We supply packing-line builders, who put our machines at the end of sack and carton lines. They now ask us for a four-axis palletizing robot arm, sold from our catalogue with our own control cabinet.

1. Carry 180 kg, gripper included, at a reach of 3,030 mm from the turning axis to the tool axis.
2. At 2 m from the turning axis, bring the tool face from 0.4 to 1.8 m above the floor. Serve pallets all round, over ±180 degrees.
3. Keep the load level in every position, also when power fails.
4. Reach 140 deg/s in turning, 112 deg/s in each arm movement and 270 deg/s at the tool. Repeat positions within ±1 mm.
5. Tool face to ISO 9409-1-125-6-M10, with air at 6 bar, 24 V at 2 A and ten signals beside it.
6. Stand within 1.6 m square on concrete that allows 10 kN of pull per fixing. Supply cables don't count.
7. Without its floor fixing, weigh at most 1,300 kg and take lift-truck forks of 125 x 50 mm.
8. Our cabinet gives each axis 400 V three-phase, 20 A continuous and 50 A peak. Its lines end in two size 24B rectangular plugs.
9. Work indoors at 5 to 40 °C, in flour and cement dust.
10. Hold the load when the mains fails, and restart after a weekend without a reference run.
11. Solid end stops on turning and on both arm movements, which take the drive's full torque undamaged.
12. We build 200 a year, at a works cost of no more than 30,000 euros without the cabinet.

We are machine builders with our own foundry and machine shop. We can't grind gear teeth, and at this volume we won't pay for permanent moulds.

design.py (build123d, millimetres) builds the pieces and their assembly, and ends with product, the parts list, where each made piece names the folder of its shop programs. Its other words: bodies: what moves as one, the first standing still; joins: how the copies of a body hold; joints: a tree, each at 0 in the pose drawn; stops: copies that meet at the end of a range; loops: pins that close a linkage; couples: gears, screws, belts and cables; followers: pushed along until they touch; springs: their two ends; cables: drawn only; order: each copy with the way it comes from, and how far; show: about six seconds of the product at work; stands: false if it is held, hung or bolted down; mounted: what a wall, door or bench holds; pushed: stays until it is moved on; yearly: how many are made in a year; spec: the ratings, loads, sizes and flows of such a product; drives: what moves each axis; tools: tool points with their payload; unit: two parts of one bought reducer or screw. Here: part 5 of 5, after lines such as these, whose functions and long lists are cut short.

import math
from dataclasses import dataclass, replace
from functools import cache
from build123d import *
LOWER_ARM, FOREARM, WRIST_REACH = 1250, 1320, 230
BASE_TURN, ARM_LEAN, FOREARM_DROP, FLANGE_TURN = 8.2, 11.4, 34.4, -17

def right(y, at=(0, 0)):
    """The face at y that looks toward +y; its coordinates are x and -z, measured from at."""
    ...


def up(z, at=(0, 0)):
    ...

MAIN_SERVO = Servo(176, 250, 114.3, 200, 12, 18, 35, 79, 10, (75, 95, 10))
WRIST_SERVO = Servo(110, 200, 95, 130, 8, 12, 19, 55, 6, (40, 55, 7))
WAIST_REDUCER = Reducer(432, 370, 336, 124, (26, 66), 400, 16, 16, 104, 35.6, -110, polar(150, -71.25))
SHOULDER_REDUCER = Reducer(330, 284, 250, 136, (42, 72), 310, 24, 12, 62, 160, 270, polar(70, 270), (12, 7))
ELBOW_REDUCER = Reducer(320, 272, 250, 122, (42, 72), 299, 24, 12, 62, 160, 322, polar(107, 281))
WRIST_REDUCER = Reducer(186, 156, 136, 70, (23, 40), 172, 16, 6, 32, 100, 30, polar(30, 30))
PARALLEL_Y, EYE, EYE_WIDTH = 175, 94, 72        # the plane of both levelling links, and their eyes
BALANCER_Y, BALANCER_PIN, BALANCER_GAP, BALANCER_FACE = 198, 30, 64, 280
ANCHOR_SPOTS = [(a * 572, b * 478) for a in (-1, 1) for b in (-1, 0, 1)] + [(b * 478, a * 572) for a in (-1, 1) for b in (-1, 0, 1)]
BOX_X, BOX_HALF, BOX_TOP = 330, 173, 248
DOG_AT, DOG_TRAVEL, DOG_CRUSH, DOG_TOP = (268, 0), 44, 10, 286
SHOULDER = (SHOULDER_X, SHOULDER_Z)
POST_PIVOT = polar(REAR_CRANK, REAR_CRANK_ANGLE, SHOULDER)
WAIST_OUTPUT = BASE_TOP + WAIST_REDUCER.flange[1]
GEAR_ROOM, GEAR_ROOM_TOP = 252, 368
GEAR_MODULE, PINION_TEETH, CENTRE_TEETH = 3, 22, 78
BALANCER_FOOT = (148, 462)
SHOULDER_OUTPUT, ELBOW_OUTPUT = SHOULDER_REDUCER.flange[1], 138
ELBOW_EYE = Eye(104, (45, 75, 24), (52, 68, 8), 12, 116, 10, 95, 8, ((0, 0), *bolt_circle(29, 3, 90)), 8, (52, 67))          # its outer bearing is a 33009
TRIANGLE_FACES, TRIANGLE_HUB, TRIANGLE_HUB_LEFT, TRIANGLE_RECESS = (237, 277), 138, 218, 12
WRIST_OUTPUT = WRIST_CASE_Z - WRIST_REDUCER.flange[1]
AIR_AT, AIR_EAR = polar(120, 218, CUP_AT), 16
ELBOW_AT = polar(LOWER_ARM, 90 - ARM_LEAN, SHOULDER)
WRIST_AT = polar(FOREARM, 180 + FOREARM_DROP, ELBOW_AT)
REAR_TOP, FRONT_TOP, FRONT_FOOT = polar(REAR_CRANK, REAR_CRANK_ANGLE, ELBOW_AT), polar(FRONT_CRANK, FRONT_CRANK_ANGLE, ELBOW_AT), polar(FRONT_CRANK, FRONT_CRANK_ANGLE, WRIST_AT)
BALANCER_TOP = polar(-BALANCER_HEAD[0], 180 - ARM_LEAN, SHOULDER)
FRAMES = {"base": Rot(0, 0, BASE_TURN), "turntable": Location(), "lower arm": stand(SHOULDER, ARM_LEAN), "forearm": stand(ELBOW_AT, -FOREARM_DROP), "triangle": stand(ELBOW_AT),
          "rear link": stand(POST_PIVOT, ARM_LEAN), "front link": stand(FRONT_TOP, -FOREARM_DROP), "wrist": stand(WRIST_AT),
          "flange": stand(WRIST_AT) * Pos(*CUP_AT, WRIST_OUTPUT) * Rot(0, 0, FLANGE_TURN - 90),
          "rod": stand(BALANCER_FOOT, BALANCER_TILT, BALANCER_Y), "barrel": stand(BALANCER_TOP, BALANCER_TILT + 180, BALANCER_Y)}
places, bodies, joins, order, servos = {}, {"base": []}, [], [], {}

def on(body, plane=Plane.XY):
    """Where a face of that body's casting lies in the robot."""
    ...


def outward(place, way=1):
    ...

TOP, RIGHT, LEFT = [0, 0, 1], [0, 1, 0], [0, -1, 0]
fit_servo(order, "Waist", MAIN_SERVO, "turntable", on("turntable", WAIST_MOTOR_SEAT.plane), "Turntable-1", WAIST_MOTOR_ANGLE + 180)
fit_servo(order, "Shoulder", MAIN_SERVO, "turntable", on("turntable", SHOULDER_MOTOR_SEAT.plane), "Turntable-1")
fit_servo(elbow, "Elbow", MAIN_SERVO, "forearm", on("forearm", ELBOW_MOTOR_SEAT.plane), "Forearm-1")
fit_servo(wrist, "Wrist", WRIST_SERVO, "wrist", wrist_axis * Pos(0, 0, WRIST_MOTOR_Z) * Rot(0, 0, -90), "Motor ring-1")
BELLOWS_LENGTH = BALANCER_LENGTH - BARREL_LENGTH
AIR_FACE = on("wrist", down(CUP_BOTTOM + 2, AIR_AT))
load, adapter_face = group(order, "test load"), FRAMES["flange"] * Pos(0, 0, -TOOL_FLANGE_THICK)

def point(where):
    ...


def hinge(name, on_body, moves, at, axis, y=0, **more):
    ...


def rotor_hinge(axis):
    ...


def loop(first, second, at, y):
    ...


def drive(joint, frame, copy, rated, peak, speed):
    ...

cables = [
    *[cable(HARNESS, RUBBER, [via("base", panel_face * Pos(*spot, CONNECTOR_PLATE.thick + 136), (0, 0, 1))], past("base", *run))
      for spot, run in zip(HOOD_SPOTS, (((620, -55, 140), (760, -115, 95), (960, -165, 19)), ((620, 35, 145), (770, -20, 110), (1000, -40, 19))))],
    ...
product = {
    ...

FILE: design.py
    "joints": [
        hinge("waist", "base", "turntable", (0, WAIST_OUTPUT), TOP, range=[BASE_TURN - 180, BASE_TURN + 180]),
        {"name": "waist dog", "type": "slide", "on": "base", "moves": "dog", "at": point(on("base", up(BOX_TOP, DOG_AT))), "axis": outward(on("base", right(0))), "range": [-DOG_TRAVEL, DOG_TRAVEL]},
        # Buffers stand about a degree beyond both ends of the shoulder and the folded end of the elbow. The controller also keeps the forearm between
        hinge("shoulder", "turntable", "lower arm", SHOULDER, LEFT, SHOULDER_OUTPUT, range=[ARM_LEAN - 43, ARM_LEAN + 92], after={"elbow": 28.5}),
        hinge("elbow", "lower arm", "forearm", ELBOW_AT, RIGHT, ELBOW_OUTPUT, range=[-13, 122.5], after={"shoulder": 61}),
        hinge("triangle", "lower arm", "triangle", ELBOW_AT, RIGHT, TRIANGLE_HUB_LEFT + ELBOW_EYE.width / 2),
        hinge("rear link", "turntable", "rear link", POST_PIVOT, RIGHT, PARALLEL_Y),
        hinge("wrist pitch", "forearm", "wrist", WRIST_AT, RIGHT),
        hinge("front link", "triangle", "front link", FRONT_TOP, RIGHT, PARALLEL_Y),
        hinge("flange", "wrist", "flange", (WRIST_AT[0] - WRIST_REACH, WRIST_AT[1] + WRIST_OUTPUT), TOP, range=[-360, 360]),
        hinge("balancer swing", "turntable", "rod", BALANCER_FOOT, RIGHT, BALANCER_Y),
        {"name": "balancer stroke", "type": "slide", "on": "rod", "moves": "barrel", "at": point(FRAMES["rod"] * Pos(0, 0, BELLOWS_LENGTH)), "axis": outward(FRAMES["rod"])},
        hinge("centre gear", "turntable", "centre gear", (0, GEAR_ROOM_TOP), TOP),
        *[rotor_hinge(axis) for axis in servos]],
    "loops": [loop("rear link", "triangle", REAR_TOP, PARALLEL_Y), loop("front link", "wrist", FRONT_FOOT, PARALLEL_Y), loop("barrel", "lower arm", BALANCER_TOP, BALANCER_Y)],
    "followers": [{"joint": "waist dog", "between": ["Stop dog-1", "Stop peg-1"], "pushed": True}],
    "stops": [{"joint": "waist dog", "at": side * DOG_TRAVEL, "between": ["Stop dog-1", f"Dog buffer-{k}"]} for k, side in ((1, -1), (2, 1))],
    "couples": [
        {"follows": "centre gear", "drive": "waist", "ratio": -WAIST_REDUCER.ratio, "between": ["Waist sun-1", "Waist reducer carrier-1"], "unit": True},
        {"follows": "waist rotor", "drive": "centre gear", "ratio": -CENTRE_TEETH / PINION_TEETH, "between": ["Pinion-1", "Centre gear-1"]},
        *[{"follows": f"{axis.lower()} rotor", "drive": joint, "ratio": reducer.ratio, "between": [f"{axis} input gear-1", f"{axis} reducer carrier-1"], "unit": True}
          for axis, joint, reducer in (("Shoulder", "shoulder", SHOULDER_REDUCER), ("Elbow", "elbow", ELBOW_REDUCER), ("Wrist", "flange", WRIST_REDUCER))]],
    "springs": [{"copy": "Bellows-1", "from": ["rod", point(FRAMES["rod"] * Pos(0, 0, 38))], "to": ["barrel", point(FRAMES["rod"] * Pos(0, 0, BELLOWS_LENGTH + 16))]}],
    "drives": [drive("waist", MAIN_SERVO.frame, 1, 3100, 7800, 140), drive("shoulder", MAIN_SERVO.frame, 2, 4700, 12250, 112),
               drive("elbow", MAIN_SERVO.frame, 3, 4700, 12250, 112), drive("flange", WRIST_SERVO.frame, 1, 510, 1500, 270)],
    "tools": [{"on": "Tool flange-1", "at": point(adapter_face), "payload_kg": 180}],
    # Rails, all from the cabinet, through the two 24B plugs at the base; the cabinet holds the fuses, and each drive its motor's overload trip:
    # - 400 V three-phase from one drive for each motor: waist, shoulder and elbow 17 A (48 A peak) on 4 x 4 mm2 and 70 A contacts, wrist 4 A (12 A peak) on 4 x 1.5 mm2;
    #   each power cable has an earth core to the motor's frame, which earths the link that it is screwed to. The connector plate, the base, the lower arm
    #   and the triangle each have an earth lead on a screw of their own. The cores inside the cables are not drawn
    # - 24 V, 4 A from the safety relay's outputs to the four brakes, on a pair in each power cable; stop button and gate switch cut drives and brakes.
    # - 5 V, 1 A from the drives' encoder inputs to the four encoders and thermistors, on one shielded cable each.
    # - 3.6 V from the battery board's fused cell to the four encoders, through the control plug, which keeps their turns when the mains is off.
    # - 24 V, 2 A and ten signals for a gripper, from the control plug or the round socket beside it, on a 12-core cable to the round socket at the wrist.
    # Waist and shoulder have their own leads; those of elbow and wrist, the gripper's cable and its air from a module of the control plug run in the grey sleeve.
    # All are torsion cables for 360 degrees a metre: 0.8 m lie free between the clamps of base and turntable, and they fill 44% of the tube's bushes.
    "cables": cables,
    "order": order,
    "show": [{"move": {"shoulder": 42, "elbow": 30, "flange": 17}, "seconds": 1.2}, {"move": {"shoulder": 20, "elbow": 55}, "seconds": 0.9},
             {"move": {"waist": 100, "flange": -83}, "seconds": 1.2}, {"move": {"shoulder": 72, "elbow": 92}, "seconds": 1.1},
             {"move": {"shoulder": 20, "elbow": 50}, "seconds": 0.9}, {"move": {"waist": 0, "shoulder": 0, "elbow": 0, "flange": 0}, "seconds": 1.2}],
    "stands": False,
    "mounted": ["Floor plate-1", *[f"Anchor-{k + 1}" for k in range(len(ANCHOR_SPOTS))]],
    "spec": {"grams": 1530000, "volts": 400, "mates": [["Tool flange-1", "PCD 125"]],
             "flows": [{"of": "air", "bar": 6, "in": point(AIR_FACE * Pos(0, 0, -AIR_EAR - 12)), "out": point(AIR_FACE * Pos(0, 0, 74)), "bore": 5}]},
}
